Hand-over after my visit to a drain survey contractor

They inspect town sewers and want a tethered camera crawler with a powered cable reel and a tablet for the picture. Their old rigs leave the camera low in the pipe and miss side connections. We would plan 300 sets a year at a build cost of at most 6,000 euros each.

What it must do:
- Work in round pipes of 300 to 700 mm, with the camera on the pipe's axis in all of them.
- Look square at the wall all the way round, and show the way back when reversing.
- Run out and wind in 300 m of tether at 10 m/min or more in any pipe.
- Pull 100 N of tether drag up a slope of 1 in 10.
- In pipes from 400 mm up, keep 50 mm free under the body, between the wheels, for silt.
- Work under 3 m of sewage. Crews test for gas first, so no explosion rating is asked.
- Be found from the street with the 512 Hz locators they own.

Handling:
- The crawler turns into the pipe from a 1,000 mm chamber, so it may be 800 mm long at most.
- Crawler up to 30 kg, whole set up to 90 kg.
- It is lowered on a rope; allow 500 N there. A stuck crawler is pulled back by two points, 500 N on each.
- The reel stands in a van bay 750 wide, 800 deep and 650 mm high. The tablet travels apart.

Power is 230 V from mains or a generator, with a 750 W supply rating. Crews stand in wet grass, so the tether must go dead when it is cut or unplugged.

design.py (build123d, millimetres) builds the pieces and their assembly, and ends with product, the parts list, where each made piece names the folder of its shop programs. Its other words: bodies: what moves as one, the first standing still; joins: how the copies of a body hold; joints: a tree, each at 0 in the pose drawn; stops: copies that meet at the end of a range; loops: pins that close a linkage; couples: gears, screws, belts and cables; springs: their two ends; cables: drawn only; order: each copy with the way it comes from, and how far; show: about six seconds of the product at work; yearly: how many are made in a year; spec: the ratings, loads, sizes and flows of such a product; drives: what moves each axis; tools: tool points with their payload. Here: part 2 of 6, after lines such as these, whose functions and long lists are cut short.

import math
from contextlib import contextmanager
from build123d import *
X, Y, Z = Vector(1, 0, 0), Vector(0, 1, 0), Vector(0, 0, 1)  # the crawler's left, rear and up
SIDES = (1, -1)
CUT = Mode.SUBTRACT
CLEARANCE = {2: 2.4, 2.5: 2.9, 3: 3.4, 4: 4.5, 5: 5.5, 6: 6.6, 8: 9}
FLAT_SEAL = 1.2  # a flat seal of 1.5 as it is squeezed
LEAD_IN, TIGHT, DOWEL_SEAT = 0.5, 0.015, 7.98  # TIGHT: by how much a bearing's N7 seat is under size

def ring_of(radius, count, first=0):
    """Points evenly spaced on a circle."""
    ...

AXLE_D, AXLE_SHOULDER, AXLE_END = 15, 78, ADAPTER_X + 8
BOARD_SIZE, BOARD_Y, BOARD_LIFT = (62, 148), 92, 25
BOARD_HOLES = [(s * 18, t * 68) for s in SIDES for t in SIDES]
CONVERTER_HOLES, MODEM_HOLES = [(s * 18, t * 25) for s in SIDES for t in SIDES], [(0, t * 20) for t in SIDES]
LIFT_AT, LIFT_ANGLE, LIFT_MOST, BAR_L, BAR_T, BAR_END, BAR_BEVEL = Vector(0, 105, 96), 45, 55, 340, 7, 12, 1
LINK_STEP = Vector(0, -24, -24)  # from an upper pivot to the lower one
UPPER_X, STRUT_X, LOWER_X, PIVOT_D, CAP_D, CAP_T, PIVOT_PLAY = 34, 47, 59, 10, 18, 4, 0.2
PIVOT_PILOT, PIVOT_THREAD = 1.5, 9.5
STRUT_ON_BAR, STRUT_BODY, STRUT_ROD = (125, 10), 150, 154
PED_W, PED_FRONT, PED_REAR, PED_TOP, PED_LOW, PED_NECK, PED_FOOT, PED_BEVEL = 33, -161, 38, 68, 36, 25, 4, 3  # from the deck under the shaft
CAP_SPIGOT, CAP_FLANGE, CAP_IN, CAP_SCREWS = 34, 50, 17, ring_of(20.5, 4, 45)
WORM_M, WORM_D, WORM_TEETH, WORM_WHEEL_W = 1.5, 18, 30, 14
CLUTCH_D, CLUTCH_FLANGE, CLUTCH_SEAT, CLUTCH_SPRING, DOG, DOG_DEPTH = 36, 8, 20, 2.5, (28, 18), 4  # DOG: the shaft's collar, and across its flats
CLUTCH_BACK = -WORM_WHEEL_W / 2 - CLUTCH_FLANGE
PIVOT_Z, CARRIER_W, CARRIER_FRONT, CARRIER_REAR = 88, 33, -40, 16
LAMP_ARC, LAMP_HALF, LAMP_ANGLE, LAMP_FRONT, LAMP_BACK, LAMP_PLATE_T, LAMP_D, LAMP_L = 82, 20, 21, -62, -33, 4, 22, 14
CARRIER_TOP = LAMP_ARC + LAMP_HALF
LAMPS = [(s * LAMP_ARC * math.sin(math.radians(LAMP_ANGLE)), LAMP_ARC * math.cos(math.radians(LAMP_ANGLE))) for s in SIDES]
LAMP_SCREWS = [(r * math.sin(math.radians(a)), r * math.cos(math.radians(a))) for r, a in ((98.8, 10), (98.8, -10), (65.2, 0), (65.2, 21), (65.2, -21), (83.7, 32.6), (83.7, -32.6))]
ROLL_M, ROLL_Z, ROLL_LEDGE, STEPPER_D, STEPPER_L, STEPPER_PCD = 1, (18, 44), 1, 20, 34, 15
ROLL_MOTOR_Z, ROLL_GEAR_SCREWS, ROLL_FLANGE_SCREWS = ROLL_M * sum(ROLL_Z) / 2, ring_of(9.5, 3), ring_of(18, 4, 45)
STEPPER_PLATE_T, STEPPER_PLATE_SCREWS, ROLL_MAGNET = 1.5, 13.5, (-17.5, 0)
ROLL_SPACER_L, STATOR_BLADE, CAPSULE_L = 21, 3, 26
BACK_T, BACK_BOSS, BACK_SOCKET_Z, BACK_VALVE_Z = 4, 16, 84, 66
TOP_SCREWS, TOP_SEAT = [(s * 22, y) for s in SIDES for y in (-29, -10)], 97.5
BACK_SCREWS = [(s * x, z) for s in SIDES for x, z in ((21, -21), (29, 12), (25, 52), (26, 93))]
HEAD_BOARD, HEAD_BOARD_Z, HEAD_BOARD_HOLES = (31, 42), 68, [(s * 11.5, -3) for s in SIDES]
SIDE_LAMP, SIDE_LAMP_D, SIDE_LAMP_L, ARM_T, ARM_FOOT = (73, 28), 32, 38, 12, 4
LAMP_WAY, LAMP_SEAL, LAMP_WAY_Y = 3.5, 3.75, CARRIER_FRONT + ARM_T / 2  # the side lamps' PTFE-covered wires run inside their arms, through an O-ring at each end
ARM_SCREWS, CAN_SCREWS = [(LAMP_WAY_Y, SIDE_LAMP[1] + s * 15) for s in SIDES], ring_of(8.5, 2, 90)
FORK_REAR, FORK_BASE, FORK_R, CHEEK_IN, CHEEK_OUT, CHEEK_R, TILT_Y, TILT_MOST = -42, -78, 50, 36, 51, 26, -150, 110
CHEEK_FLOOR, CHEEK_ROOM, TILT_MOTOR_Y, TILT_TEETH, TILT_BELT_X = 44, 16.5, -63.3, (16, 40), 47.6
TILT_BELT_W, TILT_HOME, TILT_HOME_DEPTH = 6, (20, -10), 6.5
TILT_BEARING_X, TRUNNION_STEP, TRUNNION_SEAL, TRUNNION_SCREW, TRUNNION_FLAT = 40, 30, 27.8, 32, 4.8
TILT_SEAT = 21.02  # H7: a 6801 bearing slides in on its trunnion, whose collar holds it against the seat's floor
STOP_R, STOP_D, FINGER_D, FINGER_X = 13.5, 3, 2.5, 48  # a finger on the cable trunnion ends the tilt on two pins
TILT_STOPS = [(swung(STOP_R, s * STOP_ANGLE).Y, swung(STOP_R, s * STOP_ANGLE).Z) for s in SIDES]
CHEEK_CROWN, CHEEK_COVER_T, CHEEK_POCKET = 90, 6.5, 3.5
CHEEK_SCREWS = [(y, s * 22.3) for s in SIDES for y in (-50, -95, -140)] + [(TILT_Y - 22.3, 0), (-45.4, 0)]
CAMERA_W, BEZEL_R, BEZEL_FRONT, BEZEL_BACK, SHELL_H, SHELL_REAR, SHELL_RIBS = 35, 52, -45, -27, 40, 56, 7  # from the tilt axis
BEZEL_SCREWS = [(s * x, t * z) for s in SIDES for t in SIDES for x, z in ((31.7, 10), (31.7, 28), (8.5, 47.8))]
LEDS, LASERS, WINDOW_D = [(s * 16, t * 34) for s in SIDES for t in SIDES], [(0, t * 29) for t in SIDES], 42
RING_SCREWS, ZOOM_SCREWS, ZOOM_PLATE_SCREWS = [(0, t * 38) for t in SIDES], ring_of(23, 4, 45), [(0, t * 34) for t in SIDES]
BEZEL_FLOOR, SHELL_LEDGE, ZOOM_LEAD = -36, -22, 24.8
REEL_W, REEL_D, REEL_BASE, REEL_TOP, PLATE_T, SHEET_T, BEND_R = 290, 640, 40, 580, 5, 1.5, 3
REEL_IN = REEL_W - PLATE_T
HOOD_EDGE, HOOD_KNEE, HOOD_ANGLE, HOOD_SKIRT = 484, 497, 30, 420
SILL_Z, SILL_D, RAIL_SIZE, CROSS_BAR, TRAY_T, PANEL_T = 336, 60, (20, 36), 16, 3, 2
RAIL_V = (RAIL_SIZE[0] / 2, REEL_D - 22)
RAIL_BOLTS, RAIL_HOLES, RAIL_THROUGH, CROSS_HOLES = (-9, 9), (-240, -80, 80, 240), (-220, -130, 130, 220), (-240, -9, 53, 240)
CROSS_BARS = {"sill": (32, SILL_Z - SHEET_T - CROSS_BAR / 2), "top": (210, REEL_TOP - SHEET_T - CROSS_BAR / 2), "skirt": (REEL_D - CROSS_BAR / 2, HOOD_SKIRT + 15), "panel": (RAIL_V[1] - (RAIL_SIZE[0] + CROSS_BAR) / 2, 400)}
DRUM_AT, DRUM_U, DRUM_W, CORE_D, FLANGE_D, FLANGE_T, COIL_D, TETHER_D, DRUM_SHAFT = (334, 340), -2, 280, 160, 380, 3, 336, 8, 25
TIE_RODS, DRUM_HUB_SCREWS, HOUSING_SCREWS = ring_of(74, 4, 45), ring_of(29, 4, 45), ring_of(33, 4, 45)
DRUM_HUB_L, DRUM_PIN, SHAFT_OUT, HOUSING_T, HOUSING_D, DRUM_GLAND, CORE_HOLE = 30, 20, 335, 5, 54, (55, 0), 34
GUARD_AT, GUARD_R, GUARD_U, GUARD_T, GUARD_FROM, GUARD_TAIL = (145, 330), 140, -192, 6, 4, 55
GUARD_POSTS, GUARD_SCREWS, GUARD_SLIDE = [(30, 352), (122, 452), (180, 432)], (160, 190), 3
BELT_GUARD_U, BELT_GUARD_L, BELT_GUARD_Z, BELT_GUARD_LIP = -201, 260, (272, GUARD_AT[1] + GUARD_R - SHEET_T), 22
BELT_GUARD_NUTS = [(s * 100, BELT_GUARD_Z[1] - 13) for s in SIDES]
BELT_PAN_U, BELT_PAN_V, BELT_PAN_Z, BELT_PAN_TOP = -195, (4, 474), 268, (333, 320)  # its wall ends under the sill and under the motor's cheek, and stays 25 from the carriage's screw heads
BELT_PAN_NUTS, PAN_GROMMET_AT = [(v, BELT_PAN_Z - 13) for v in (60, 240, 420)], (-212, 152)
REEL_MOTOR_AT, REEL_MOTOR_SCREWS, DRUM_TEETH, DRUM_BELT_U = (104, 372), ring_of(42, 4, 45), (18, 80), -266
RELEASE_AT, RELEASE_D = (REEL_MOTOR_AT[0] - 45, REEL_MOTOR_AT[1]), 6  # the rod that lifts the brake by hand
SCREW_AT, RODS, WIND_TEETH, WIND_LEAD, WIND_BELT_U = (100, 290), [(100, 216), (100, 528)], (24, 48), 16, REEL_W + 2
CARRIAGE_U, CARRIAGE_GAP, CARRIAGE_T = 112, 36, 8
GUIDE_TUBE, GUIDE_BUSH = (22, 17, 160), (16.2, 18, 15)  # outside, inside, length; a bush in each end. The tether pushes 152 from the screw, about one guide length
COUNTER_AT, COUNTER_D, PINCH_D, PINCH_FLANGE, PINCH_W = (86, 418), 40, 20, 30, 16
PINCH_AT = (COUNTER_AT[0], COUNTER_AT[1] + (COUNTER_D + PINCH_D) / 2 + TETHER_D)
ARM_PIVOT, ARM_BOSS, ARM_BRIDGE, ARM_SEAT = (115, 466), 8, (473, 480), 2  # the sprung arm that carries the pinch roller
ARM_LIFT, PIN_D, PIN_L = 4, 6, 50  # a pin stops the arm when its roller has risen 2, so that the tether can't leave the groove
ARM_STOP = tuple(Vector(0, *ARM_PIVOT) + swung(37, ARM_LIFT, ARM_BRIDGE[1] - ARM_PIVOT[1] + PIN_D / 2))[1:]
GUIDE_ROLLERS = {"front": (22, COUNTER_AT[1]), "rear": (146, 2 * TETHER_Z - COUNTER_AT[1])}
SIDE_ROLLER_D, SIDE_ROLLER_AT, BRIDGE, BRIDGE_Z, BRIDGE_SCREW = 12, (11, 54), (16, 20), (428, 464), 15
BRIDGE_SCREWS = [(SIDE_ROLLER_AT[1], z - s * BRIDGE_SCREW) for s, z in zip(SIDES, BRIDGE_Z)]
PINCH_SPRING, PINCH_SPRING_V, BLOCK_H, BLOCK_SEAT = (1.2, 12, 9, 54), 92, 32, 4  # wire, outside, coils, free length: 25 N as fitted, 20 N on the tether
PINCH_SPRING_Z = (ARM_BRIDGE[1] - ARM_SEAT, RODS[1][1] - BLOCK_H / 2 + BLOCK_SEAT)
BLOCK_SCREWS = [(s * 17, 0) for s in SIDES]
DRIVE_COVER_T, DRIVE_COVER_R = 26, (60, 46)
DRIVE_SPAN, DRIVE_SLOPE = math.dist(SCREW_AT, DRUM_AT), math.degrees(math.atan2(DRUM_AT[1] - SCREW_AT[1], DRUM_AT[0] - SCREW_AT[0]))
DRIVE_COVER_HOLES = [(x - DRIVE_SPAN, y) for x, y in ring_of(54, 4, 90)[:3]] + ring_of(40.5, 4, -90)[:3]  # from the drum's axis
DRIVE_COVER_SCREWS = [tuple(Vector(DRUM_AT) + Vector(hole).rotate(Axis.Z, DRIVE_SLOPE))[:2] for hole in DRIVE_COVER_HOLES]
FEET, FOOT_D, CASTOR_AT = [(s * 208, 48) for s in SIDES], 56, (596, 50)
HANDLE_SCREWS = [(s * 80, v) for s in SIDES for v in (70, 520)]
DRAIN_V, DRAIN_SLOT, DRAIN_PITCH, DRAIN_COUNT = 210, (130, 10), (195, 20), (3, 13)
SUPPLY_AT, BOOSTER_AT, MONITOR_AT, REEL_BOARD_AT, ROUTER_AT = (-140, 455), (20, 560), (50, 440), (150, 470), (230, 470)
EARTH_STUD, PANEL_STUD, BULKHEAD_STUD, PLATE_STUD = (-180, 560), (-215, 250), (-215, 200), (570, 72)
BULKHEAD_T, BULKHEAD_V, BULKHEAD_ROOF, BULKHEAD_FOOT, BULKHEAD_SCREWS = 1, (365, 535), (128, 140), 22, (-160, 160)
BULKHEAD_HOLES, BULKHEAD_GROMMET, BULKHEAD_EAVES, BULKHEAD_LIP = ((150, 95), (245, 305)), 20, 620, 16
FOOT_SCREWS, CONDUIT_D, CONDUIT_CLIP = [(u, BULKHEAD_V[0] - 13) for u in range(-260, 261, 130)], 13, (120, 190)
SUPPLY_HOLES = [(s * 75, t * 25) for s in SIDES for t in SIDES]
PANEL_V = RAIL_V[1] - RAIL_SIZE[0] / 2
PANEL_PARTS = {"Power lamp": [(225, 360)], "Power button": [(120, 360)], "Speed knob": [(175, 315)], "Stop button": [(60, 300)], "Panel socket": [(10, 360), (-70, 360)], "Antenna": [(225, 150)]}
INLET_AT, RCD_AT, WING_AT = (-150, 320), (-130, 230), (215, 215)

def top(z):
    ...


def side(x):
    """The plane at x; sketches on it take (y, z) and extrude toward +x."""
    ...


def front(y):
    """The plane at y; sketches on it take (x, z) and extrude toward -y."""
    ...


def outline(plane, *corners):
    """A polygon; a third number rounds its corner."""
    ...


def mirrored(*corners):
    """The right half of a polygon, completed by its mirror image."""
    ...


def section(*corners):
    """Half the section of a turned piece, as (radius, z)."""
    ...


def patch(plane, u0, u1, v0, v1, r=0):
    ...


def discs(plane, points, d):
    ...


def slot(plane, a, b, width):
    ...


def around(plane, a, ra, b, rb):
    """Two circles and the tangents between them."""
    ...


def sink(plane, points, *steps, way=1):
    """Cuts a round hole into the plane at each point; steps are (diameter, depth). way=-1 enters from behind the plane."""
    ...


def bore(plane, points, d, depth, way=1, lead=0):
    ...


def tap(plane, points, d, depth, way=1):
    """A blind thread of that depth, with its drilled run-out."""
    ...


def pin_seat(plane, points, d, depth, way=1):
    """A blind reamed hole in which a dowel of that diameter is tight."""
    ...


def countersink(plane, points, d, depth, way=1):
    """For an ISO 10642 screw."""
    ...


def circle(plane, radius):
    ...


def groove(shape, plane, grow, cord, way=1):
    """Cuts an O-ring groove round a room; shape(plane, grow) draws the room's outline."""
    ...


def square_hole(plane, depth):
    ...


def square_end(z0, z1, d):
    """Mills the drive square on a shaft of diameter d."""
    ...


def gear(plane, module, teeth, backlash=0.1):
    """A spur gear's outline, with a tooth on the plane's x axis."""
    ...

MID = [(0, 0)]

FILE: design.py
def make_clutch_hub():  # a disc spring and an M20 x 1 nut press the worm wheel against its flange; the slot takes the shaft's flats
    seat, r, nose = CLUTCH_SEAT / 2, AXLE_D / 2 + 0.02, CAP_IN - 0.05
    with BuildPart() as hub:
        revolve(section((r + LEAD_IN, nose), (r, nose - LEAD_IN), (r, CLUTCH_BACK), (CLUTCH_D / 2, CLUTCH_BACK), (CLUTCH_D / 2, -WORM_WHEEL_W / 2), (seat, -WORM_WHEEL_W / 2), (seat, nose - 1.25), (seat - 0.75, nose - 0.5), (seat - 0.75, nose)), Axis.Z)
        extrude(patch(top(CLUTCH_BACK), -CLUTCH_D, CLUTCH_D, -DOG[1] / 2 - 0.02, DOG[1] / 2 + 0.02), DOG_DEPTH, mode=CUT)
        bore(front(CLUTCH_D / 2), [(0, CLUTCH_BACK + CLUTCH_FLANGE / 2)], 3.1, 2.2, -1)  # the home sensor's magnet
    return hub.part


def make_lift_shaft():  # two flats on its collar take the drive from the clutch hub
    end, collar, seat = UPPER_X + BAR_T - 0.3, CLUTCH_BACK + DOG_DEPTH, CAP_IN - 0.05
    journal = [(7.5, UPPER_X - 0.3), (7.2, UPPER_X), (6.8, UPPER_X), (6.8, end - 0.8), (6, end), (0, end)]
    with BuildPart() as shaft:
        revolve(section(*[(r, -z) for r, z in journal[::-1]], (7.5, -seat), (8.8, -seat), (8.8, 1 - seat), (DOG[0] / 2, 1 - seat), (DOG[0] / 2, collar - LEAD_IN), (DOG[0] / 2 - LEAD_IN, collar), (7.5, collar), *journal), Axis.Z)
        extrude(patch(top(-end), -DOG[0], DOG[0], -DOG[1] / 2, DOG[1] / 2), 2 * end, mode=Mode.INTERSECT)
        square_end(UPPER_X, end, AXLE_D)
        square_end(-end, -UPPER_X, AXLE_D)
        for s in SIDES:
            tap(top(s * end), MID, 5, 11, s)
    return shaft.part


def make_upper_bar():
    with BuildPart() as bar:
        with BuildSketch():
            add(outline(top(0), (-23, -8, 2), (-8, -14, 10), (14, -14, 10), (34, -3, 10), (58, -3, 10), (78, -8, 10), (BAR_L, -BAR_END), (BAR_L, BAR_END), (215, 13, 40), (145, 21, 40), (58, 21, 10), (36, 14, 10), (-8, 14, 10), (-23, 8, 2)))
            add(discs(top(0), [(BAR_L, 0)], 2 * BAR_END))
        extrude(amount=BAR_T)
        chamfer(bar.edges().filter_by(Plane.XY), BAR_BEVEL)
        square_hole(top(BAR_T), BAR_T)
        extrude(patch(top(0), -24, 0, -1.25, 1.25), BAR_T, mode=CUT)  # slit of the pinch clamp
        bore(top(BAR_T), [(BAR_L, 0)], 12, BAR_T, lead=LEAD_IN)
        bore(top(BAR_T), [STRUT_ON_BAR], 5, BAR_T)
        extrude(patch(top(0), -24, -12, 7, 15), BAR_T, mode=CUT)
        bore(front(7), [(-16, BAR_T / 2)], CLEARANCE[3], 7, -1)
        bore(front(0), [(-16, BAR_T / 2)], 3, 14, -1)
    return bar.part


def make_lower_bar():
    with BuildPart() as bar:
        with BuildSketch():
            add(outline(top(0), (0, -10), (BAR_L, -BAR_END), (BAR_L, BAR_END), (110, 15, 40), (55, 15, 20), (30, 10, 20), (0, 10)))
            add(discs(top(0), MID, 20))
            add(discs(top(0), [(BAR_L, 0)], 2 * BAR_END))
        extrude(amount=BAR_T)
        chamfer(bar.edges().filter_by(Plane.XY), BAR_BEVEL)
        bore(top(BAR_T), [(0, 0), (BAR_L, 0)], 12, BAR_T, lead=LEAD_IN)
    return bar.part


def pivot_sleeve(length, pilot):
    """A spacer with a journal, drawn to its seat by the screw through it."""
    r, end = PIVOT_D / 2 - 0.02, length + BAR_T + PIVOT_PLAY
    foot = [(2.65, -pilot), (r - 0.3, -pilot), (r, 0.3 - pilot), (r, 0)] if pilot else [(2.65, 0)]
    with BuildPart() as sleeve:
        revolve(section(*foot, (7, 0), (7, length - 0.1), (r, length - 0.1), (r, end - 0.3), (r - 0.3, end), (2.65, end)), Axis.Z)
    return sleeve.part


def make_long_sleeve():
    return pivot_sleeve(LOWER_X - PED_W, PIVOT_PILOT - 0.2)


def make_short_sleeve():
    return pivot_sleeve(UPPER_X - CARRIER_W, PIVOT_PILOT - 0.2)


def make_strut_sleeve():
    return pivot_sleeve(STRUT_X - UPPER_X - BAR_T, 0)


def make_pivot_cap():
    with BuildPart() as cap:
        revolve(section((0, 0), (CAP_D / 2, 0), (CAP_D / 2, 1.5), (CAP_D / 2 - 2.5, CAP_T), (0, CAP_T)), Axis.Z)
        countersink(top(CAP_T), MID, 5, CAP_T)
    return cap.part


# Head

def lamp_bean(plane, grow=0):
    """The lamp housing's outline, an arc about the roll axis."""
    with BuildSketch(plane) as sketch:
        SlotArc(Edge.make_three_point_arc(LAMPS[0], (0, LAMP_ARC), LAMPS[1]), 2 * (LAMP_HALF + grow))
    return sketch.sketch


def carrier_outline(plane):
    return (patch(plane, -CARRIER_W, CARRIER_W, 0, 2 * CARRIER_TOP) & discs(plane, MID, 2 * CARRIER_TOP)) + discs(plane, MID, 2 * CARRIER_W)


def carrier_room(plane, grow=0):
    with BuildSketch(plane) as sketch:
        Circle(24 + grow)
        add(patch(Plane.XY, -17 - grow, 17 + grow, 0, 92 + grow, 5.5 + grow))
        fillet([v for v in sketch.vertices() if 10 < v.Y < 30], 8 - grow)
    return sketch.sketch


def make_carrier():
    face, rear, lamps = front(CARRIER_FRONT), front(CARRIER_REAR), front(LAMP_FRONT)
    with BuildPart() as carrier:
        extrude(carrier_outline(rear), CARRIER_REAR - CARRIER_FRONT)
        extrude(lamp_bean(lamps), LAMP_FRONT - LAMP_BACK)
        fillet([e for e in carrier.edges().filter_by(Axis.Y) if abs(abs(e.center().X) - CARRIER_W) < 0.01 and 50 < e.center().Z < 60], 5.5)
        extrude(lamp_bean(lamps, -8.5), -LAMP_L, mode=CUT)
        groove(lamp_bean, lamps, -6.5, 1.5)
        tap(lamps, LAMP_SCREWS, 2.5, 7)
        # Rooms for the roll gears, the stepper and the head board, and seats for two 6805 bearings
        extrude(carrier_room(rear), CARRIER_REAR - ROLL_LEDGE, mode=CUT)
        extrude(patch(rear, -17, 17, 45, 92, 5.5) + slot(rear, (0, ROLL_MOTOR_Z), (0, 60), STEPPER_D + 1.5), 52, mode=CUT)
        groove(carrier_room, rear, 2, 1.5, -1)
        bore(face, MID, 37 - TIGHT, 13, lead=LEAD_IN)
        bore(front(ROLL_LEDGE), MID, 37 - TIGHT, 7.1, -1, LEAD_IN)
        bore(face, MID, 33, 50)
        bore(lamps, [(0, LAMP_ARC)], 8, 28)
        tap(front(ROLL_LEDGE), [(s * STEPPER_PLATE_SCREWS, ROLL_MOTOR_Z) for s in SIDES], 2.5, 7.5, -1)
        tap(rear, BACK_SCREWS, 3, 7, -1)
        bore(top(CARRIER_TOP), TOP_SCREWS, 6, CARRIER_TOP - TOP_SEAT)
        tap(top(TOP_SEAT), TOP_SCREWS, 3, 6)  # take an accessory; screws keep them clean
        for s in SIDES:
            flank, pivots = side(s * CARRIER_W), [(0, PIVOT_Z), (LINK_STEP.Y, PIVOT_Z + LINK_STEP.Z)]
            bore(flank, pivots, PIVOT_D, PIVOT_PILOT, s)
            tap(flank, pivots, 5, PIVOT_THREAD, s)
            tap(flank, ARM_SCREWS, 3, 7, s)
            bore(flank, [(LAMP_WAY_Y, SIDE_LAMP[1])], LAMP_WAY, 24, s)  # the side lamp's wires come out behind the stepper
    return carrier.part


def make_carrier_cover():
    with BuildPart() as cover:
        extrude(carrier_outline(front(0)), -BACK_T)
        extrude(patch(front(0), -20, 20, 55, CARRIER_TOP - 4, 5), -BACK_BOSS)
        chamfer(cover.faces().sort_by(Axis.Y)[-1].edges(), 2)
        bore(front(0), BACK_SCREWS, CLEARANCE[3], BACK_T)
        bore(front(0), [(0, BACK_SOCKET_Z)], 12, BACK_BOSS)  # M12 x 1.5 socket
        bore(front(0), [(0, BACK_VALVE_Z)], 8, BACK_BOSS)  # M8 fill valve
        tap(front(0), [(x, HEAD_BOARD_Z + z) for x, z in HEAD_BOARD_HOLES], 2.5, 7)
        extrude(slot(front(0), (0, -3), (0, 14), STATOR_BLADE + 0.4), -2.5, mode=CUT)  # keeps the slip ring's stator from turning, and lets it float
    return cover.part


def scallops(plane, points, centre, depth):
    """Seats for M2.5 heads, open to the edge; centre(point) is where each opens away from."""
    for point in points:
        out = (Vector(point) - Vector(centre(point))).normalized()
        extrude(slot(plane, point, Vector(point) + out * 6, 5.2), depth, mode=CUT)


def make_lamp_plate():
    face = front(-LAMP_PLATE_T)
    nearest = lambda p: Vector(0, LAMP_ARC).rotate(Axis.Z, -max(-LAMP_ANGLE, min(LAMP_ANGLE, math.degrees(math.atan2(*p)))))
    with BuildPart() as plate:
        extrude(lamp_bean(front(0)), LAMP_PLATE_T)
        chamfer(plate.faces().sort_by(Axis.Y)[0].edges(), 1)
        bore(face, LAMPS, 25, 2.6, lead=LEAD_IN)
        bore(face, LAMPS, LAMP_D - 1, LAMP_PLATE_T)
        scallops(face, LAMP_SCREWS, nearest, -2)
        bore(face, LAMP_SCREWS, CLEARANCE[2.5], LAMP_PLATE_T)
    return plate.part


def make_lamp_arm():
    reach, middle, half = SIDE_LAMP[0] - CARRIER_W, ARM_T / 2, ARM_SCREWS[0][1] - SIDE_LAMP[1] + 4
    with BuildPart() as arm:
        with BuildSketch(front(0)) as profile:
            add(patch(Plane.XY, 0, ARM_FOOT, -half, half) + patch(Plane.XY, 0, reach, -middle, middle) + discs(Plane.XY, [(reach, 0)], 24))
            fillet([v for v in profile.vertices() if abs(abs(v.Y) - middle) < 0.01], 3.5)
        extrude(amount=-ARM_T)
        bore(front(0), [(reach + x, z) for x, z in CAN_SCREWS], CLEARANCE[3], ARM_T)
        bore(side(ARM_FOOT), [(y - CARRIER_FRONT, z - SIDE_LAMP[1]) for y, z in ARM_SCREWS], CLEARANCE[3], ARM_FOOT)
        # The wires' way, and its two seal grooves
        bore(front(0), [(reach, 0)], LAMP_WAY + 0.5, middle + 3)
        bore(side(0), [(middle, 0)], LAMP_WAY, reach, -1)
        groove(circle, front(0).shift_origin((reach, 0, 0)), LAMP_SEAL, 1.5)
        groove(circle, side(0).shift_origin((0, middle, 0)), LAMP_SEAL, 1.5, -1)
    return arm.part


def make_side_lamp():
    r = SIDE_LAMP_D / 2
    fins = [corner for z in range(8, 26, 4) for corner in ((r, z), (r - 2, z), (r - 2, z + 2), (r, z + 2))]
    with BuildPart() as lamp:
        revolve(section((0, 0), (r - 4, 0), (r, 4), *fins, (r, SIDE_LAMP_L - 1), (r - 1, SIDE_LAMP_L), (0, SIDE_LAMP_L)), Axis.Z)
        bore(top(SIDE_LAMP_L), MID, 25, 2.6, lead=LEAD_IN)
        bore(top(SIDE_LAMP_L), MID, LAMP_D + 0.2, LAMP_L + 2.6)
        tap(top(0), CAN_SCREWS, 3, 9, -1)
        bore(top(0), MID, LAMP_WAY, SIDE_LAMP_L, -1)
    return lamp.part


def make_roll_shaft():  # z runs rearward from the fork
    length = ROLL_LEDGE + 1.8 - FORK_REAR
    with BuildPart() as shaft:
        revolve(section((5, -4), (21.5, -4), (21.97, -3.5), (21.97, 0), (13.5, 0), (13.5, 8), (12.5, 8), (12.5, length - LEAD_IN), (12, length), (6.3, length), (6.3, length - CAPSULE_L), (5, length - CAPSULE_L)), Axis.Z)
        countersink(top(0), ROLL_FLANGE_SCREWS, 3, 4)
        tap(top(length), ROLL_GEAR_SCREWS, 3, 7)
    return shaft.part


def make_roll_spacer():  # carries the roll gear's clamp from one inner ring to the other; its collar centres it for the shaft
    length = ROLL_SPACER_L
    with BuildPart() as spacer:
        revolve(section((13.05, 0), (14.3, 0), (14.3, 5), (16.3, 7), (16.3, length - 7), (14.3, length - 5), (14.3, length), (13.05, length), (12.55, length - LEAD_IN), (12.55, LEAD_IN)), Axis.Z)
    return spacer.part


def make_roll_gear():
    with BuildPart() as wheel:
        extrude(gear(top(4.5), ROLL_M, ROLL_Z[1]), 4.5)
        extrude(discs(top(0), MID, 28.5), 4.5)
        bore(top(0), MID, 25.05, 2, -1)
        bore(top(9), MID, 8, 9)
        countersink(top(9), ROLL_GEAR_SCREWS, 3, 9)
        bore(top(4.5), [ROLL_MAGNET], 3.1, 2, -1)
    return wheel.part


def make_roll_pinion():
    with BuildPart() as pinion:
        extrude(gear(top(0), ROLL_M, ROLL_Z[0]), 4.5)
        extrude(discs(top(0), MID, 12), 10)
        bore(top(10), MID, 4, 10)
        bore(side(6), [(0, 7.3)], 3, 5)
    return pinion.part


def make_stepper_plate():  # its slots let the tilt belt be tensioned
    with BuildPart() as plate:
        extrude(patch(top(0), -16.2, 16.2, -8, 8, 3), STEPPER_PLATE_T)
        bore(top(0), MID, 8, STEPPER_PLATE_T, -1)
        bore(top(0), ring_of(STEPPER_PCD / 2, 2), CLEARANCE[2], STEPPER_PLATE_T, -1)
        for x, _ in ring_of(STEPPER_PLATE_SCREWS, 2):
            extrude(slot(top(0), (x, -0.6), (x, 0.6), CLEARANCE[2.5]), STEPPER_PLATE_T, mode=CUT)
    return plate.part


def cheek_outline(plane):
    return patch(plane, TILT_Y, FORK_REAR, -CHEEK_R, CHEEK_R) + discs(plane, [(TILT_Y, 0)], 2 * CHEEK_R)


def cheek_room(plane, grow=0):
    r, rear = CHEEK_ROOM + grow, FORK_REAR - 9 + grow
    return outline(plane, (TILT_Y, -r), (rear, -r, 4.5 + grow), (rear, r, 4.5 + grow), (TILT_Y, r)) + discs(plane, [(TILT_Y, 0)], 2 * r)


def make_fork():
    rear = front(FORK_REAR)
    with BuildPart() as fork:
        with BuildSketch(rear) as base:
            Circle(FORK_R)
            Rectangle(2 * CHEEK_OUT, 2 * CHEEK_R)
            fillet([v for v in base.vertices() if 1 < abs(v.X) < FORK_R], 4.5)
        extrude(amount=FORK_REAR - FORK_BASE)
        for s in SIDES:
            extrude(outline(side(-FORK_R), (FORK_BASE, s * (FORK_R - 16)), (FORK_BASE + 17, s * (FORK_R + 1)), (FORK_BASE, s * (FORK_R + 1))), 2 * FORK_R, mode=CUT)
        extrude(cheek_outline(side(-CHEEK_OUT)), 2 * CHEEK_OUT)
        extrude(patch(top(-FORK_R), -CHEEK_IN, CHEEK_IN, 2 * TILT_Y, FORK_BASE, 0), 2 * FORK_R, mode=CUT)
        for s in SIDES:  # pockets for the belt and the wires, with seats for 6801 bearings and 12 x 18 x 3 seals
            flank, floor = side(s * CHEEK_OUT), side(s * CHEEK_FLOOR)
            extrude(cheek_room(flank), s * (CHEEK_FLOOR - CHEEK_OUT), mode=CUT)
            groove(cheek_room, flank, 2, 1.5, s)
            tap(flank, CHEEK_SCREWS, 2.5, 7, s)
            bore(floor, [(TILT_Y, 0)], TILT_SEAT, CHEEK_FLOOR - TILT_BEARING_X, s, LEAD_IN)
            bore(side(s * TILT_BEARING_X), [(TILT_Y, 0)], 18, 3.2, s, 0.3)
            bore(floor, [(TILT_Y, 0)], 13, CHEEK_FLOOR - CHEEK_IN, s)
        pin_seat(side(-CHEEK_FLOOR), [(TILT_Y + y, z) for y, z in TILT_STOPS], STOP_D, 5, -1)
        bore(side(-CHEEK_FLOOR), [(TILT_Y + TILT_HOME[0], TILT_HOME[1])], 4.2, TILT_HOME_DEPTH, -1)  # home sensor
        bore(side(CHEEK_FLOOR), [(TILT_MOTOR_Y, 0)], STEPPER_D + 1.5, 2 * CHEEK_FLOOR)
        tap(side(CHEEK_FLOOR), [(TILT_MOTOR_Y, s * STEPPER_PLATE_SCREWS) for s in SIDES], 2.5, 7.5)
        bore(rear, MID, 44, 4, -1, LEAD_IN)
        bore(rear, MID, 10, FORK_REAR - TILT_MOTOR_Y, -1)
        groove(circle, front(FORK_REAR - 4), 10.75, 1.5, -1)
        tap(front(FORK_REAR - 4), ROLL_FLANGE_SCREWS, 3, 7, -1)
    return fork.part


def make_cheek_cover():
    with BuildPart() as cover:
        extrude(cheek_outline(side(0)), CHEEK_COVER_T)
        extrude(discs(front(0), [(CHEEK_COVER_T - CHEEK_CROWN, 0)], 2 * CHEEK_CROWN), -2 * TILT_Y, mode=Mode.INTERSECT)
        bevel = outline(Plane((0, TILT_Y, 0), x_dir=X, z_dir=-Y), (3, CHEEK_R), (8, CHEEK_R - 5), (8, CHEEK_R + 1), (3, CHEEK_R + 1))
        revolve(bevel, Axis((0, TILT_Y, 0), X), 180, mode=CUT)
        extrude(cheek_room(side(0)), CHEEK_POCKET, mode=CUT)
        scallops(side(2), CHEEK_SCREWS, lambda p: (max(TILT_Y, min(p[0], -50)), 0), CHEEK_COVER_T)
        bore(side(0), CHEEK_SCREWS, CLEARANCE[2.5], 2, -1)
    return cover.part


def trunnion(driven):  # z is the distance from the camera's middle; with its bearing pressed on, it slides through the seal into the shell, where a set screw on its flat holds it
    inner, collar, end = CAMERA_W - 9, TILT_BEARING_X + 6, TILT_BELT_X + TILT_BELT_W
    seal = [(4.48, TRUNNION_SEAL - 0.7), (3.7, TRUNNION_SEAL - 0.7), (3.7, TRUNNION_SEAL + 0.7), (4.48, TRUNNION_SEAL + 0.7)]
    stub = [(5, collar), (5, end - LEAD_IN), (4.5, end), (2.5, end)] if driven else [(8.5, collar), (8.5, FINGER_X + 2), (3.5, FINGER_X + 2), (2.5, FINGER_X + 1)]
    with BuildPart() as pin:
        revolve(section((2.5, inner), (4.1, inner), (4.48, inner + 0.4), *seal, (4.48, TRUNNION_STEP + 0.1), (5.08, TRUNNION_STEP + 0.1), (5.48, TRUNNION_STEP + 0.5), (5.48, CAMERA_W), (5.7, CAMERA_W), (6, CAMERA_W + 0.8),
                        (6, collar - 0.95), (7.25, collar - 0.95), (7.25, collar), *stub), Axis.Z)
        extrude(patch(top(TRUNNION_SCREW - 1.75), TRUNNION_FLAT, 7, -6, 6), 3.5, mode=CUT)
        if driven:  # a flat for the pulley, and a thread to draw it out by
            extrude(patch(top(end), 4.3, 6, -6, 6), collar - end, mode=CUT)
            bore(top(end), MID, 6, 8)
        else:  # a puller's claws go behind its head
            bore(side(8.5), [(0, FINGER_X)], FINGER_D - 0.02, 7)
    return pin.part

def make_drive_trunnion():
    return trunnion(True)


def make_cable_trunnion():
    return trunnion(False)


def camera_outline(plane, grow=0):
    with BuildSketch(plane) as sketch:
        Circle(BEZEL_R + grow)
        Rectangle(2 * (CAMERA_W + grow), 3 * BEZEL_R, mode=Mode.INTERSECT)
        fillet(sketch.vertices(), 14 + grow)
    return sketch.sketch


def make_camera_shell():
    face = front(BEZEL_BACK)
    with BuildPart() as shell:
        extrude(outline(side(-CAMERA_W), (BEZEL_BACK + 10, -SHELL_H), (SHELL_REAR - 16, -SHELL_H), (SHELL_REAR, 16 - SHELL_H), (SHELL_REAR, SHELL_H - 16), (SHELL_REAR - 16, SHELL_H), (BEZEL_BACK + 10, SHELL_H)), 2 * CAMERA_W)
        extrude(outline(face, *mirrored((CAMERA_W - 9, -SHELL_H), (CAMERA_W, 9 - SHELL_H), (CAMERA_W, SHELL_H - 9), (CAMERA_W - 9, SHELL_H))), -100, mode=Mode.INTERSECT)
        for s in SIDES:  # cooling ribs
            for k in range(SHELL_RIBS):
                x = 7.5 * (k - (SHELL_RIBS - 1) / 2)
                extrude(slot(top(s * SHELL_H), (x, BEZEL_BACK + 16), (x, SHELL_REAR), 4.2), -s * 3, mode=CUT)
        extrude(camera_outline(face), -10)
        # Room for the zoom block
        extrude(camera_outline(face, -9), BEZEL_BACK - SHELL_LEDGE, mode=CUT)
        extrude(patch(face, -26, 26, -30, 30, 8.5), -68, mode=CUT)
        groove(camera_outline, face, -7, 1.5)
        tap(face, BEZEL_SCREWS, 2.5, 7)
        tap(front(SHELL_LEDGE), ZOOM_PLATE_SCREWS, 2.5, 7.5)
        for s in SIDES:
            bore(side(s * CAMERA_W), MID, 11, CAMERA_W - TRUNNION_STEP, s, 0.3)
            bore(side(s * TRUNNION_STEP), MID, 9, 5, s, 0.4)
            sink(face, [(s * TRUNNION_SCREW, 0)], (3.2, 0), (3.2, 15), (3, 15), (3, -BEZEL_BACK))  # the trunnion's M3 set screw, under the bezel
        bore(side(-CAMERA_W), [TILT_HOME], 3.1, 2.4, -1)  # the home sensor's magnet, potted
    return shell.part


def make_bezel():
    face, floor = front(BEZEL_FRONT), front(BEZEL_FLOOR)
    with BuildPart() as bezel:
        extrude(camera_outline(face), BEZEL_FRONT - BEZEL_BACK)
        chamfer(bezel.faces().sort_by(Axis.Y)[0].edges(), 4)
        extrude(camera_outline(floor, -9), BEZEL_FLOOR - BEZEL_BACK, mode=CUT)
        bore(face, MID, WINDOW_D, 4, lead=1)
        bore(face, MID, WINDOW_D - 5, 10)
        bore(face, LEDS, 12, 10, lead=1)
        bore(face, LASERS, 6, 10, lead=LEAD_IN)
        tap(floor, RING_SCREWS, 2, 5, -1)
        scallops(face, BEZEL_SCREWS, lambda p: (0, p[1] if abs(p[0]) > 20 else 0), -8)
        bore(face, BEZEL_SCREWS, CLEARANCE[2.5], 18)
    return bezel.part


def make_zoom_plate():
    with BuildPart() as plate:
        extrude(outline(top(0), *mirrored((6, -41, 3), (21, -20, 4), (21, 20, 4), (6, 41, 3))), STEPPER_PLATE_T)
        bore(top(0), MID, 35, STEPPER_PLATE_T, -1)
        bore(top(0), ZOOM_SCREWS, CLEARANCE[2], STEPPER_PLATE_T, -1)
        bore(top(0), ZOOM_PLATE_SCREWS, CLEARANCE[2.5], STEPPER_PLATE_T, -1)
        bore(top(0), [(0, ZOOM_LEAD)], 8, STEPPER_PLATE_T, -1)
    return plate.part


# Boards

def make_drive_board():
    with BuildPart() as board:
        extrude(patch(top(0), -BOARD_SIZE[0] / 2, BOARD_SIZE[0] / 2, -BOARD_SIZE[1] / 2, BOARD_SIZE[1] / 2, 3), 1.6)
        bore(top(1.6), BOARD_HOLES, 3.2, 1.6)
    return board.part


def make_reel_board():
    return make_drive_board()


def make_head_board():
    with BuildPart() as board:
        extrude(patch(top(0), -HEAD_BOARD[0] / 2, HEAD_BOARD[0] / 2, -HEAD_BOARD[1] / 2, HEAD_BOARD[1] / 2, 4), 1.6)
        bore(top(1.6), HEAD_BOARD_HOLES, 2.7, 1.6)
    return board.part


def make_led_ring():
    with BuildPart() as board:
        extrude(camera_outline(top(0), -9.5), 1.6)
        bore(top(1.6), MID, 36, 1.6)
        bore(top(1.6), LASERS, 4, 1.6)
        bore(top(1.6), RING_SCREWS, 2.2, 1.6)
    return board.part


# Reel

HOOD_BROW = (REEL_TOP - HOOD_KNEE) * math.tan(math.radians(HOOD_ANGLE))


def side_plate(s):
    """Drawn flat, with x along the reel's depth and y up; s = 1 is the right one."""
    face, high = top(PLATE_T), REEL_TOP - SHEET_T
    with BuildPart() as plate:
        extrude(outline(top(0), (0, REEL_BASE, 2), (REEL_D - 10, REEL_BASE, 2), (REEL_D, REEL_BASE + 30, 2), (REEL_D, high, 6), (HOOD_BROW, high, 8), (0, HOOD_KNEE, 8)), PLATE_T)
        rails = [(v, REEL_BASE + RAIL_SIZE[1] / 2 + z) for v in RAIL_V for z in RAIL_BOLTS]
        bore(face, rails + list(CROSS_BARS.values()) + RODS, CLEARANCE[6], PLATE_T)
        bore(face, [DRUM_AT], 36 if s > 0 else HOUSING_D + 0.6, PLATE_T)  # the drum's belt is changed through the left one
        bore(face, [(DRUM_AT[0] + v, DRUM_AT[1] + z) for v, z in HOUSING_SCREWS], 5, PLATE_T)
        bore(face, [SCREW_AT], 16, PLATE_T)
        bore(face, [CASTOR_AT], CLEARANCE[8], PLATE_T)
        bore(face, [PLATE_STUD], CLEARANCE[4], PLATE_T)
        extrude(slot(top(0), (290, 520), (380, 520), 32), PLATE_T, mode=CUT)  # hand hole
        if s > 0:
            bore(face, DRIVE_COVER_SCREWS, 4, PLATE_T)
            bore(face, [(DRUM_AT[0], DRUM_AT[1] - 60)], CLEARANCE[5], PLATE_T)
        else:
            for (v, z), d in [(post, CLEARANCE[5]) for post in GUARD_POSTS] + [(RELEASE_AT, RELEASE_D + 2)]:  # the motor slides to tension the drum's belt
                extrude(slot(top(0), (v - GUARD_SLIDE, z), (v + GUARD_SLIDE, z), d), PLATE_T, mode=CUT)
            bore(face, [(DRUM_AT[0] + v, z) for v, z in BELT_GUARD_NUTS] + BELT_PAN_NUTS, CLEARANCE[4], PLATE_T)
    return plate.part


def make_left_plate():
    return side_plate(-1)


def make_right_plate():
    return side_plate(1)


def rail_corners():
    """The base rail's profile, with two grooves in its face."""
    w, h = RAIL_SIZE[0] / 2, RAIL_SIZE[1] / 2
    grooves = [corner for z in (10, -10) for corner in ((-w, z + 3.5), (4 - w, z + 3.5), (4 - w, z - 3.5), (-w, z - 3.5))]
    return [(-w, -h), (w, -h), (w, h), (-w, h), *grooves]


def make_base_rail():
    with BuildPart() as rail:
        extrude(outline(side(-REEL_IN), *rail_corners()), 2 * REEL_IN)
        for s in SIDES:
            tap(side(s * REEL_IN), [(0, z) for z in RAIL_BOLTS], 6, 13, s)
            tap(top(s * RAIL_SIZE[1] / 2), [(u, 2) for u in RAIL_HOLES], 5, 9, s)
        bore(top(RAIL_SIZE[1] / 2), [(u, 2) for u in RAIL_THROUGH], CLEARANCE[4], RAIL_SIZE[1])  # the front panel is screwed on from below
    return rail.part


def make_cross_bar():
    with BuildPart() as bar:
        extrude(patch(side(-REEL_IN), -CROSS_BAR / 2, CROSS_BAR / 2, -CROSS_BAR / 2, CROSS_BAR / 2), 2 * REEL_IN)
        for s in SIDES:
            tap(side(s * REEL_IN), MID, 6, 13, s)
        tap(top(CROSS_BAR / 2), [(u, 0) for u in CROSS_HOLES], 5, 11)
        tap(front(-CROSS_BAR / 2), [(u, 0) for u in BULKHEAD_SCREWS], 3, 7)
    return bar.part


def folded(plane, t, *points, layer=None):
    """The section of a bent sheet; the points run along its inside, which lies to their right. With layer: that of a strip so thick on its outside."""
    points = [Vector(p) for p in points]
    normals = [(b - a).normalized().rotate(Axis.Z, 90) for a, b in zip(points, points[1:])]
    shifts = [normals[0], *[(m + n) / (1 + m.dot(n)) for m, n in zip(normals, normals[1:])], normals[-1]]
    bends = [None, *[m.cross(n).Z for m, n in zip(normals, normals[1:])], None]
    radius = lambda shift, bend: BEND_R + (shift if bend < 0 else t - shift)
    edge = lambda shift: [(*tuple(p + n * shift)[:2], *([radius(shift, bend)] if bend and radius(shift, bend) > 0 else [])) for p, n, bend in zip(points, shifts, bends)]
    near, far = (t, t + layer) if layer else (0, t)
    return outline(plane, *edge(near), *edge(far)[::-1])


HOOD_LINE = [(0, HOOD_EDGE), (0, HOOD_KNEE), (HOOD_BROW, REEL_TOP - SHEET_T), (REEL_D, REEL_TOP - SHEET_T), (REEL_D, HOOD_SKIRT)]
FRONT_LINE = [(RAIL_SIZE[0], REEL_BASE + RAIL_SIZE[1] + SHEET_T), (SHEET_T, REEL_BASE + RAIL_SIZE[1] + SHEET_T), (SHEET_T, SILL_Z - SHEET_T), (SILL_D, SILL_Z - SHEET_T)]
BULKHEAD_TOP = CROSS_BARS["panel"][1] + CROSS_BAR / 2
REAR_LINE = [(PANEL_V + RAIL_SIZE[0], REEL_BASE + RAIL_SIZE[1] + PANEL_T), (PANEL_V + PANEL_T, REEL_BASE + RAIL_SIZE[1] + PANEL_T), (PANEL_V + PANEL_T, BULKHEAD_TOP - 0.5)]
BULKHEAD_LINE = [(BULKHEAD_V[0] - BULKHEAD_FOOT, REEL_BASE + FLAT_SEAL), (BULKHEAD_V[0], REEL_BASE + FLAT_SEAL), *zip(BULKHEAD_V, BULKHEAD_ROOF), (BULKHEAD_V[1], BULKHEAD_TOP),
                 (BULKHEAD_EAVES, BULKHEAD_TOP), (BULKHEAD_EAVES, BULKHEAD_TOP + BULKHEAD_LIP)]
BELT_GUARD_W = REEL_IN + BELT_GUARD_U - SHEET_T
BELT_GUARD_LINE = [*[(0, z) for z in BELT_GUARD_Z], (BELT_GUARD_W, BELT_GUARD_Z[1]), (BELT_GUARD_W, BELT_GUARD_Z[1] - BELT_GUARD_LIP)]
BELT_PAN_W = REEL_IN + BELT_PAN_U
BELT_PAN_LINE = [(BELT_PAN_W, BELT_PAN_Z - BELT_GUARD_LIP), (BELT_PAN_W, BELT_PAN_Z), (0, BELT_PAN_Z), (0, BELT_PAN_TOP[0])]
PANEL_W, SHAFT_SLOT = REEL_IN - 0.5, DRUM_SHAFT + 4


def make_hood():
    with BuildPart() as hood:
        extrude(folded(side(-REEL_W), SHEET_T, *HOOD_LINE), 2 * REEL_W)
        bore(top(REEL_TOP), [(u, CROSS_BARS["top"][0]) for u in CROSS_HOLES[1:3]], CLEARANCE[5], SHEET_T)
        bore(front(REEL_D), [(u, CROSS_BARS["skirt"][1]) for u in CROSS_HOLES[::3]], CLEARANCE[5], SHEET_T)
    return hood.part


def make_front_panel():
    with BuildPart() as panel:
        extrude(folded(side(-PANEL_W), SHEET_T, *FRONT_LINE), 2 * PANEL_W)
        bore(top(SILL_Z), [(u, CROSS_BARS["sill"][0]) for u in CROSS_HOLES[1:]], CLEARANCE[5], SHEET_T)
        bore(top(FRONT_LINE[0][1]), [(u, RAIL_V[0] + 2) for u in RAIL_THROUGH], 5.4, SHEET_T)  # for M4 clinch nuts
    return panel.part


def make_rear_panel():
    face = front(PANEL_V)
    with BuildPart() as panel:
        extrude(folded(side(-PANEL_W), PANEL_T, *REAR_LINE), 2 * PANEL_W)
        bore(top(REAR_LINE[0][1]), [(u, RAIL_V[1] + 2) for u in RAIL_HOLES], CLEARANCE[5], PANEL_T)
        bore(face, [(u, CROSS_BARS["panel"][1]) for u in CROSS_HOLES[::3]], CLEARANCE[5], PANEL_T)
        bore(face, [p for points in PANEL_PARTS.values() for p in points], 22.4, PANEL_T)  # 22 mm panel devices
        for u, z in (INLET_AT, RCD_AT):  # IEC C14 inlet; the residual-current breaker
            extrude(patch(face, u - 14, u + 14, z - 16, z + 16, 2), -PANEL_T, mode=CUT)
            bore(face, [(u + s * 19, z) for s in SIDES], CLEARANCE[3], PANEL_T)
        bore(face, [PANEL_STUD, WING_AT], CLEARANCE[4], PANEL_T)
    return panel.part


def make_bulkhead():  # keeps hands and water away from the electrics; its roof reaches over the rear panel
    with BuildPart() as wall:
        extrude(folded(side(-PANEL_W), BULKHEAD_T, *BULKHEAD_LINE), 2 * PANEL_W)
        bore(top(REEL_BASE + FLAT_SEAL), FOOT_SCREWS, CLEARANCE[3], BULKHEAD_T, -1)
        bore(top(BULKHEAD_TOP), [(u, CROSS_BARS["panel"][0]) for u in BULKHEAD_SCREWS], CLEARANCE[3], BULKHEAD_T, -1)
        for v, hole in zip(BULKHEAD_V, BULKHEAD_HOLES):
            bore(front(v), [hole], BULKHEAD_GROMMET, BULKHEAD_T, -1)
        bore(front(BULKHEAD_V[1]), [BULKHEAD_STUD], CLEARANCE[4], BULKHEAD_T, -1)
    return wall.part


def make_belt_guard():  # x along the reel's depth, y toward the left plate; it lifts off the shaft
    with BuildPart() as guard:
        extrude(folded(side(-BELT_GUARD_L / 2), SHEET_T, *BELT_GUARD_LINE), BELT_GUARD_L)
        end = BELT_GUARD_L / 2  # a flap closes the rear end
        extrude(folded(top(BELT_GUARD_Z[0]), SHEET_T, (end + 5, BELT_GUARD_W), (end + 5, 0), (end, 0)), BELT_GUARD_Z[1] - BEND_R - BELT_GUARD_Z[0])
        extrude(slot(front(0), (0, 0), (0, DRUM_AT[1]), SHAFT_SLOT), SHEET_T, mode=CUT)
        bore(front(BELT_GUARD_W), BELT_GUARD_NUTS, 5.4, SHEET_T)  # for M4 clinch nuts
    return guard.part


def make_belt_pan():  # x along the reel's depth, y toward the left plate; it closes the belt's space from below
    (start, end), (high, low), (bar_v, bar_z) = BELT_PAN_V, BELT_PAN_TOP, CROSS_BARS["sill"]
    with BuildPart() as pan:
        extrude(folded(side(start), SHEET_T, *BELT_PAN_LINE), end - start)
        extrude(patch(front(0), SILL_D, end + 1, low, high + 1), SHEET_T, mode=CUT)
        extrude(patch(front(0), bar_v - 10, bar_v + 10, bar_z - 10, high + 1), SHEET_T, mode=CUT)  # room for the sill's bar
        bore(front(-SHEET_T), [SCREW_AT], 20, SHEET_T)  # the wind screw goes through here
        bore(front(BELT_PAN_W - SHEET_T), BELT_PAN_NUTS, 5.4, SHEET_T)  # for M4 clinch nuts
        bore(top(BELT_PAN_Z), [(PAN_GROMMET_AT[1], BELT_PAN_U - PAN_GROMMET_AT[0])], BULKHEAD_GROMMET, SHEET_T)
    return pan.part


def make_tray():
    face, near = top(TRAY_T), lambda at, holes: [(at[0] + u, at[1] + v) for u, v in holes]
    with BuildPart() as tray:
        extrude(patch(top(0), -REEL_IN, REEL_IN, 0, PANEL_V + RAIL_SIZE[0], 3), TRAY_T)
        bore(face, [(u, v + 2) for u in RAIL_HOLES for v in RAIL_V] + HANDLE_SCREWS, CLEARANCE[5], TRAY_T)
        bore(face, FEET, CLEARANCE[6], TRAY_T)
        bore(face, [(u, RAIL_V[0] + 2) for u in RAIL_THROUGH], CLEARANCE[4], TRAY_T)
        bore(face, near(SUPPLY_AT, SUPPLY_HOLES) + [EARTH_STUD], CLEARANCE[4], TRAY_T)
        bore(face, near(BOOSTER_AT, CONVERTER_HOLES) + near(REEL_BOARD_AT, BOARD_HOLES) + near(ROUTER_AT, MODEM_HOLES) + near(MONITOR_AT, MODEM_HOLES) + FOOT_SCREWS + near(CONDUIT_CLIP, [(-CONDUIT_D, 0)]), 3, TRAY_T)
        with BuildSketch():  # a grille under the drum lets the tether's water out and no finger in
            with Locations((0, DRAIN_V)), GridLocations(*DRAIN_PITCH, *DRAIN_COUNT):
                SlotOverall(*DRAIN_SLOT)
        extrude(amount=TRAY_T, mode=CUT)
    return tray.part


def make_drum_core():
    with BuildPart() as core:
        extrude(discs(top(0), MID, CORE_D) - discs(top(0), MID, CORE_D - 6), DRUM_W)
        bore(side(CORE_D / 2), [(0, DRUM_W - CORE_HOLE)], 20, 10)  # the tether's inner end goes through here
    return core.part


def make_drum_flange():
    with BuildPart() as flange:
        extrude(discs(top(0), MID, FLANGE_D), FLANGE_T)
        bore(top(FLANGE_T), MID, 40.3, FLANGE_T)
        bore(top(FLANGE_T), TIE_RODS, CLEARANCE[6], FLANGE_T)
        bore(top(FLANGE_T), DRUM_HUB_SCREWS, CLEARANCE[5], FLANGE_T)
        bore(top(FLANGE_T), [DRUM_GLAND], 16.3, FLANGE_T)
        bore(top(FLANGE_T), ring_of(132, 6), 70, FLANGE_T)
    return flange.part


def make_drum_hub():
    with BuildPart() as hub:
        revolve(section((13, -FLANGE_T), (19.5, -FLANGE_T), (20, LEAD_IN - FLANGE_T), (20, 0), (36, 0), (36, 9), (20, 9), (20, DRUM_HUB_L - 1), (19, DRUM_HUB_L), (12.53, DRUM_HUB_L), (12.53, LEAD_IN - FLANGE_T)), Axis.Z)
        bore(top(9), DRUM_HUB_SCREWS, 5, 9)
        bore(side(20), [(0, DRUM_PIN)], 6, 40)
    return hub.part


SHAFT_IN = -REEL_W - HOUSING_T
DRUM_PINS = [DRUM_U + s * (DRUM_W / 2 + FLANGE_T + DRUM_PIN) for s in SIDES] + [DRUM_BELT_U + 26]


def make_drum_shaft():  # tube, ground to k6; the cross hole at its end takes a loose hand crank, which is left undrawn
    with BuildPart() as shaft:
        extrude(discs(top(SHAFT_IN), MID, DRUM_SHAFT + 0.012) - discs(top(SHAFT_IN), MID, 17.4), SHAFT_OUT - SHAFT_IN)
        bore(side(DRUM_SHAFT), [(0, u) for u in DRUM_PINS + [SHAFT_OUT - 9]], 6, 2 * DRUM_SHAFT)
    return shaft.part


def make_bearing_housing():  # for a 6005 bearing
    with BuildPart() as housing:
        revolve(section((24, 0), (41, 0), (41, HOUSING_T), (HOUSING_D / 2, HOUSING_T), (HOUSING_D / 2, 14), (HOUSING_D / 2 - 1, 15), (18, 15), (18, 12), (23.5 - TIGHT / 2, 12), (23.5 - TIGHT / 2, LEAD_IN)), Axis.Z)
        bore(top(HOUSING_T), HOUSING_SCREWS, CLEARANCE[5], HOUSING_T)
    return housing.part


def make_motor_cheek():
    v, z = GUARD_AT
    with BuildPart() as cheek:
        with BuildSketch():
            add(discs(top(0), [GUARD_AT], 2 * (GUARD_R - SHEET_T)))
            add(patch(top(0), v, v + GUARD_TAIL, z, z + GUARD_R - SHEET_T))
            add(outline(top(0), (0, SILL_Z + 3), (SILL_D + 4, SILL_Z + 3, 3), (SILL_D + 4, z - 8, 3), (v + GUARD_TAIL, z - 8, 3), (v + GUARD_TAIL, REEL_TOP), (0, REEL_TOP)), mode=Mode.INTERSECT)
        extrude(amount=GUARD_T)
        countersink(top(GUARD_T), GUARD_POSTS + [(REEL_MOTOR_AT[0] + v, REEL_MOTOR_AT[1] + z) for v, z in REEL_MOTOR_SCREWS], 5, GUARD_T)
        tap(front(z + GUARD_R - SHEET_T), [(v, GUARD_T / 2) for v in GUARD_SCREWS], 3, 8, -1)
    return cheek.part


GUARD_W, POST_L = GUARD_U + REEL_IN - 1, GUARD_U - GUARD_T + REEL_IN
RELEASE_ROD, RELEASE_END = (0, RELEASE_AT[0] - REEL_MOTOR_AT[0]), POST_L + PLATE_T + 7


def make_cheek_post():
    with BuildPart() as post:
        extrude(discs(top(0), MID, 12), POST_L)
        tap(top(POST_L), MID, 5, 12)
        tap(top(0), MID, 5, 12, -1)
    return post.part


def make_motor_guard():  # its origin is the centre of its curve
    inner = GUARD_R - SHEET_T
    with BuildPart() as guard:
        revolve(patch(Plane((0, 0, 0), x_dir=X, z_dir=-Y), -GUARD_W, 0, inner, GUARD_R), Axis.X, 90 - GUARD_FROM)
        extrude(patch(top(inner), -GUARD_W, 0, 0, GUARD_TAIL), SHEET_T)
        bore(top(GUARD_R), [(-GUARD_T / 2, v - GUARD_AT[0]) for v in GUARD_SCREWS], CLEARANCE[3], SHEET_T)
    return guard.part


def make_drive_cover():
    screw, drum = (-DRIVE_SPAN, 0), (0, 0)
    with BuildPart() as cover:
        extrude(around(top(0), screw, DRIVE_COVER_R[0], drum, DRIVE_COVER_R[1]), DRIVE_COVER_T)
        chamfer(cover.faces().sort_by(Axis.Z)[-1].edges(), 2)
        extrude(discs(top(DRIVE_COVER_T), [drum], 70), 6)
        extrude(around(top(0), screw, DRIVE_COVER_R[0] - 12, drum, DRIVE_COVER_R[1] - 10), DRIVE_COVER_T - 3, mode=CUT)
        bore(top(DRIVE_COVER_T + 6), [drum], DRUM_SHAFT + 1, 10, lead=2)
        bore(top(DRIVE_COVER_T), DRIVE_COVER_HOLES, CLEARANCE[4], DRIVE_COVER_T)
    return cover.part


def make_guide_rod():
    with BuildPart() as rod:
        extrude(discs(top(-REEL_IN), MID, 16), 2 * REEL_IN)
        for s in SIDES:
            tap(top(s * REEL_IN), MID, 6, 13, s)
    return rod.part


def make_carriage_cheek():  # x along the reel's depth, y up
    v, low, high = SCREW_AT[0], RODS[0][1] - 19, RODS[1][1] + 19
    (v0, z0), (v1, z1) = GUIDE_ROLLERS.values()
    neck, brow = SIDE_ROLLER_AT[1] - 10, BRIDGE_Z[1] + BRIDGE[1] + 4
    with BuildPart() as cheek:
        extrude(outline(top(0), (v - 28, low, 6), (v + 26, low, 6), (v + 26, z1 - 36, 10), (v1 + 12, z1 - 10, 10), (v1 + 12, z1 + 10, 10), (v + 26, z1 + 36, 10), (v + 26, high, 6), (v - 28, high, 6),
                        (v - 28, brow + 12, 6), (neck, brow, 6), (neck, z0 + 12, 6), (v0 - 12, z0 + 12, 11), (v0 - 12, z0 - 13, 11), (v - 28, z0 - 13, 10)), CARRIAGE_T)
        face = top(CARRIAGE_T)
        bore(face, RODS, GUIDE_TUBE[0] + 0.6, CARRIAGE_T)
        bore(face, [SCREW_AT], 19, CARRIAGE_T)
        extrude(slot(top(0), (v, SCREW_AT[1] + 40), (v, COUNTER_AT[1] - 48), 28), CARRIAGE_T, mode=CUT)  # lightens it
        bore(face, [COUNTER_AT], 12, CARRIAGE_T)
        bore(face, [ARM_PIVOT, *GUIDE_ROLLERS.values()], DOWEL_SEAT, CARRIAGE_T)
        bore(face, [ARM_STOP], PIN_D - 0.02, CARRIAGE_T)
        bore(face, [(v + a, z + b) for _, z in RODS + [SCREW_AT] for a, b in BLOCK_SCREWS] + BRIDGE_SCREWS, CLEARANCE[4], CARRIAGE_T)
        bore(face, [(COUNTER_AT[0], COUNTER_AT[1] + s * 17) for s in SIDES], 3, CARRIAGE_T)
    return cheek.part


def make_slide_block():
    with BuildPart() as block:
        extrude(patch(top(0), -25, 25, -BLOCK_H / 2, BLOCK_H / 2, 3), CARRIAGE_GAP)
        bore(top(CARRIAGE_GAP), MID, GUIDE_TUBE[0] + 0.1, CARRIAGE_GAP, lead=LEAD_IN)
        bore(front(-BLOCK_H / 2), [(PINCH_SPRING_V - RODS[1][0], CARRIAGE_GAP / 2)], PINCH_SPRING[1] + 0.5, BLOCK_SEAT)
        bore(top(CARRIAGE_GAP), BLOCK_SCREWS, CLEARANCE[4], CARRIAGE_GAP)
    return block.part


def make_guide_tube():
    (outside, inside, length), (_, seat, deep) = GUIDE_TUBE, GUIDE_BUSH
    end = [(inside / 2, length / 2 - deep), (seat / 2, length / 2 - deep), (seat / 2, length / 2 - LEAD_IN), (seat / 2 + LEAD_IN, length / 2), (outside / 2, length / 2)]
    with BuildPart() as pipe:
        revolve(section(*end, *[(r, -z) for r, z in end[::-1]]), Axis.Z)
    return pipe.part


def make_guide_roller():  # a bronze bush is pressed into each end
    length, r = CARRIAGE_GAP - 0.4, COUNTER_D / 2
    with BuildPart() as roller:
        revolve(section((6, LEAD_IN), (6 + LEAD_IN, 0), (r - 1, 0), (r, 1), (r, length - 1), (r - 1, length), (6 + LEAD_IN, length), (6, length - LEAD_IN)), Axis.Z)
    return roller.part


def make_side_roller():
    length, r, hole = BRIDGE_Z[1] - BRIDGE_Z[0] - 0.6, SIDE_ROLLER_D / 2, PIN_D / 2 + 0.1
    with BuildPart() as roller:
        revolve(section((hole, 0), (r, 0), (r, length - LEAD_IN), (r - LEAD_IN, length), (hole + LEAD_IN, length), (hole, length - LEAD_IN)), Axis.Z)
    return roller.part


def make_roller_bridge():  # two of these hold the upright rollers' pins; z = 0 faces the rollers
    with BuildPart() as bridge:
        extrude(patch(top(0), -CARRIAGE_GAP / 2, CARRIAGE_GAP / 2, -BRIDGE[0] / 2, BRIDGE[0] / 2), -BRIDGE[1])
        pin_seat(top(0), ring_of(SIDE_ROLLER_AT[0], 2), PIN_D, 8)
        for s in SIDES:
            tap(side(s * CARRIAGE_GAP / 2), [(0, -BRIDGE_SCREW)], 4, 9.5, s)
    return bridge.part


def make_counter_wheel():  # knurled where the tether runs
    length, r = CARRIAGE_GAP - 0.4, COUNTER_D / 2
    with BuildPart() as wheel:
        revolve(section((DOWEL_SEAT / 2, 0), (r - 1, 0), (r, 1), (r, length - 1), (r - 1, length), (DOWEL_SEAT / 2 + LEAD_IN, length), (DOWEL_SEAT / 2, length - LEAD_IN)), Axis.Z)
    return wheel.part


def make_pinch_roller():  # its groove steers the tether and presses it on the counter wheel
    r, edge = PINCH_FLANGE / 2, (PINCH_W - TETHER_D - 1) / 2
    groove = [(r, edge), (PINCH_D / 2, edge), (PINCH_D / 2, PINCH_W - edge), (r, PINCH_W - edge)]
    with BuildPart() as roller:
        revolve(section((4.05, 0), (r - 1, 0), (r, 1), *groove, (r, PINCH_W - 1), (r - 1, PINCH_W), (4.55, PINCH_W), (4.05, PINCH_W - LEAD_IN)), Axis.Z)
    return roller.part


def make_pinch_arm():  # x along the reel's depth, y up
    length, (v, z), (low, high) = CARRIAGE_GAP - 0.4, PINCH_AT, ARM_BRIDGE
    with BuildPart() as arm:
        extrude(outline(top(0), (v - ARM_BOSS, z - ARM_BOSS, 7), (v + ARM_BOSS, z - ARM_BOSS, 7), (v + 18, ARM_PIVOT[1] - ARM_BOSS, 7), (ARM_PIVOT[0] + ARM_BOSS, ARM_PIVOT[1] - ARM_BOSS, 7), (ARM_PIVOT[0] + ARM_BOSS, high, 7), (v - ARM_BOSS - 5, high, 2)), length)
        extrude(patch(top((length - PINCH_W) / 2 - 0.2), v - 20, ARM_PIVOT[0] + 20, z - 20, low), PINCH_W + 0.4, mode=CUT)
        bore(top(length), [PINCH_AT], DOWEL_SEAT, length)
        bore(top(length), [ARM_PIVOT], 8.05, length)
        bore(front(high), [(PINCH_SPRING_V, length / 2)], PINCH_SPRING[1] + 0.5, ARM_SEAT, -1)
    return arm.part


def make_pinch_spring():
    wire, outside = PINCH_SPRING[:2]
    with BuildPart() as spring:
        extrude(discs(top(0), MID, outside) - discs(top(0), MID, outside - 2 * wire), PINCH_SPRING_Z[1] - PINCH_SPRING_Z[0])
    return spring.part
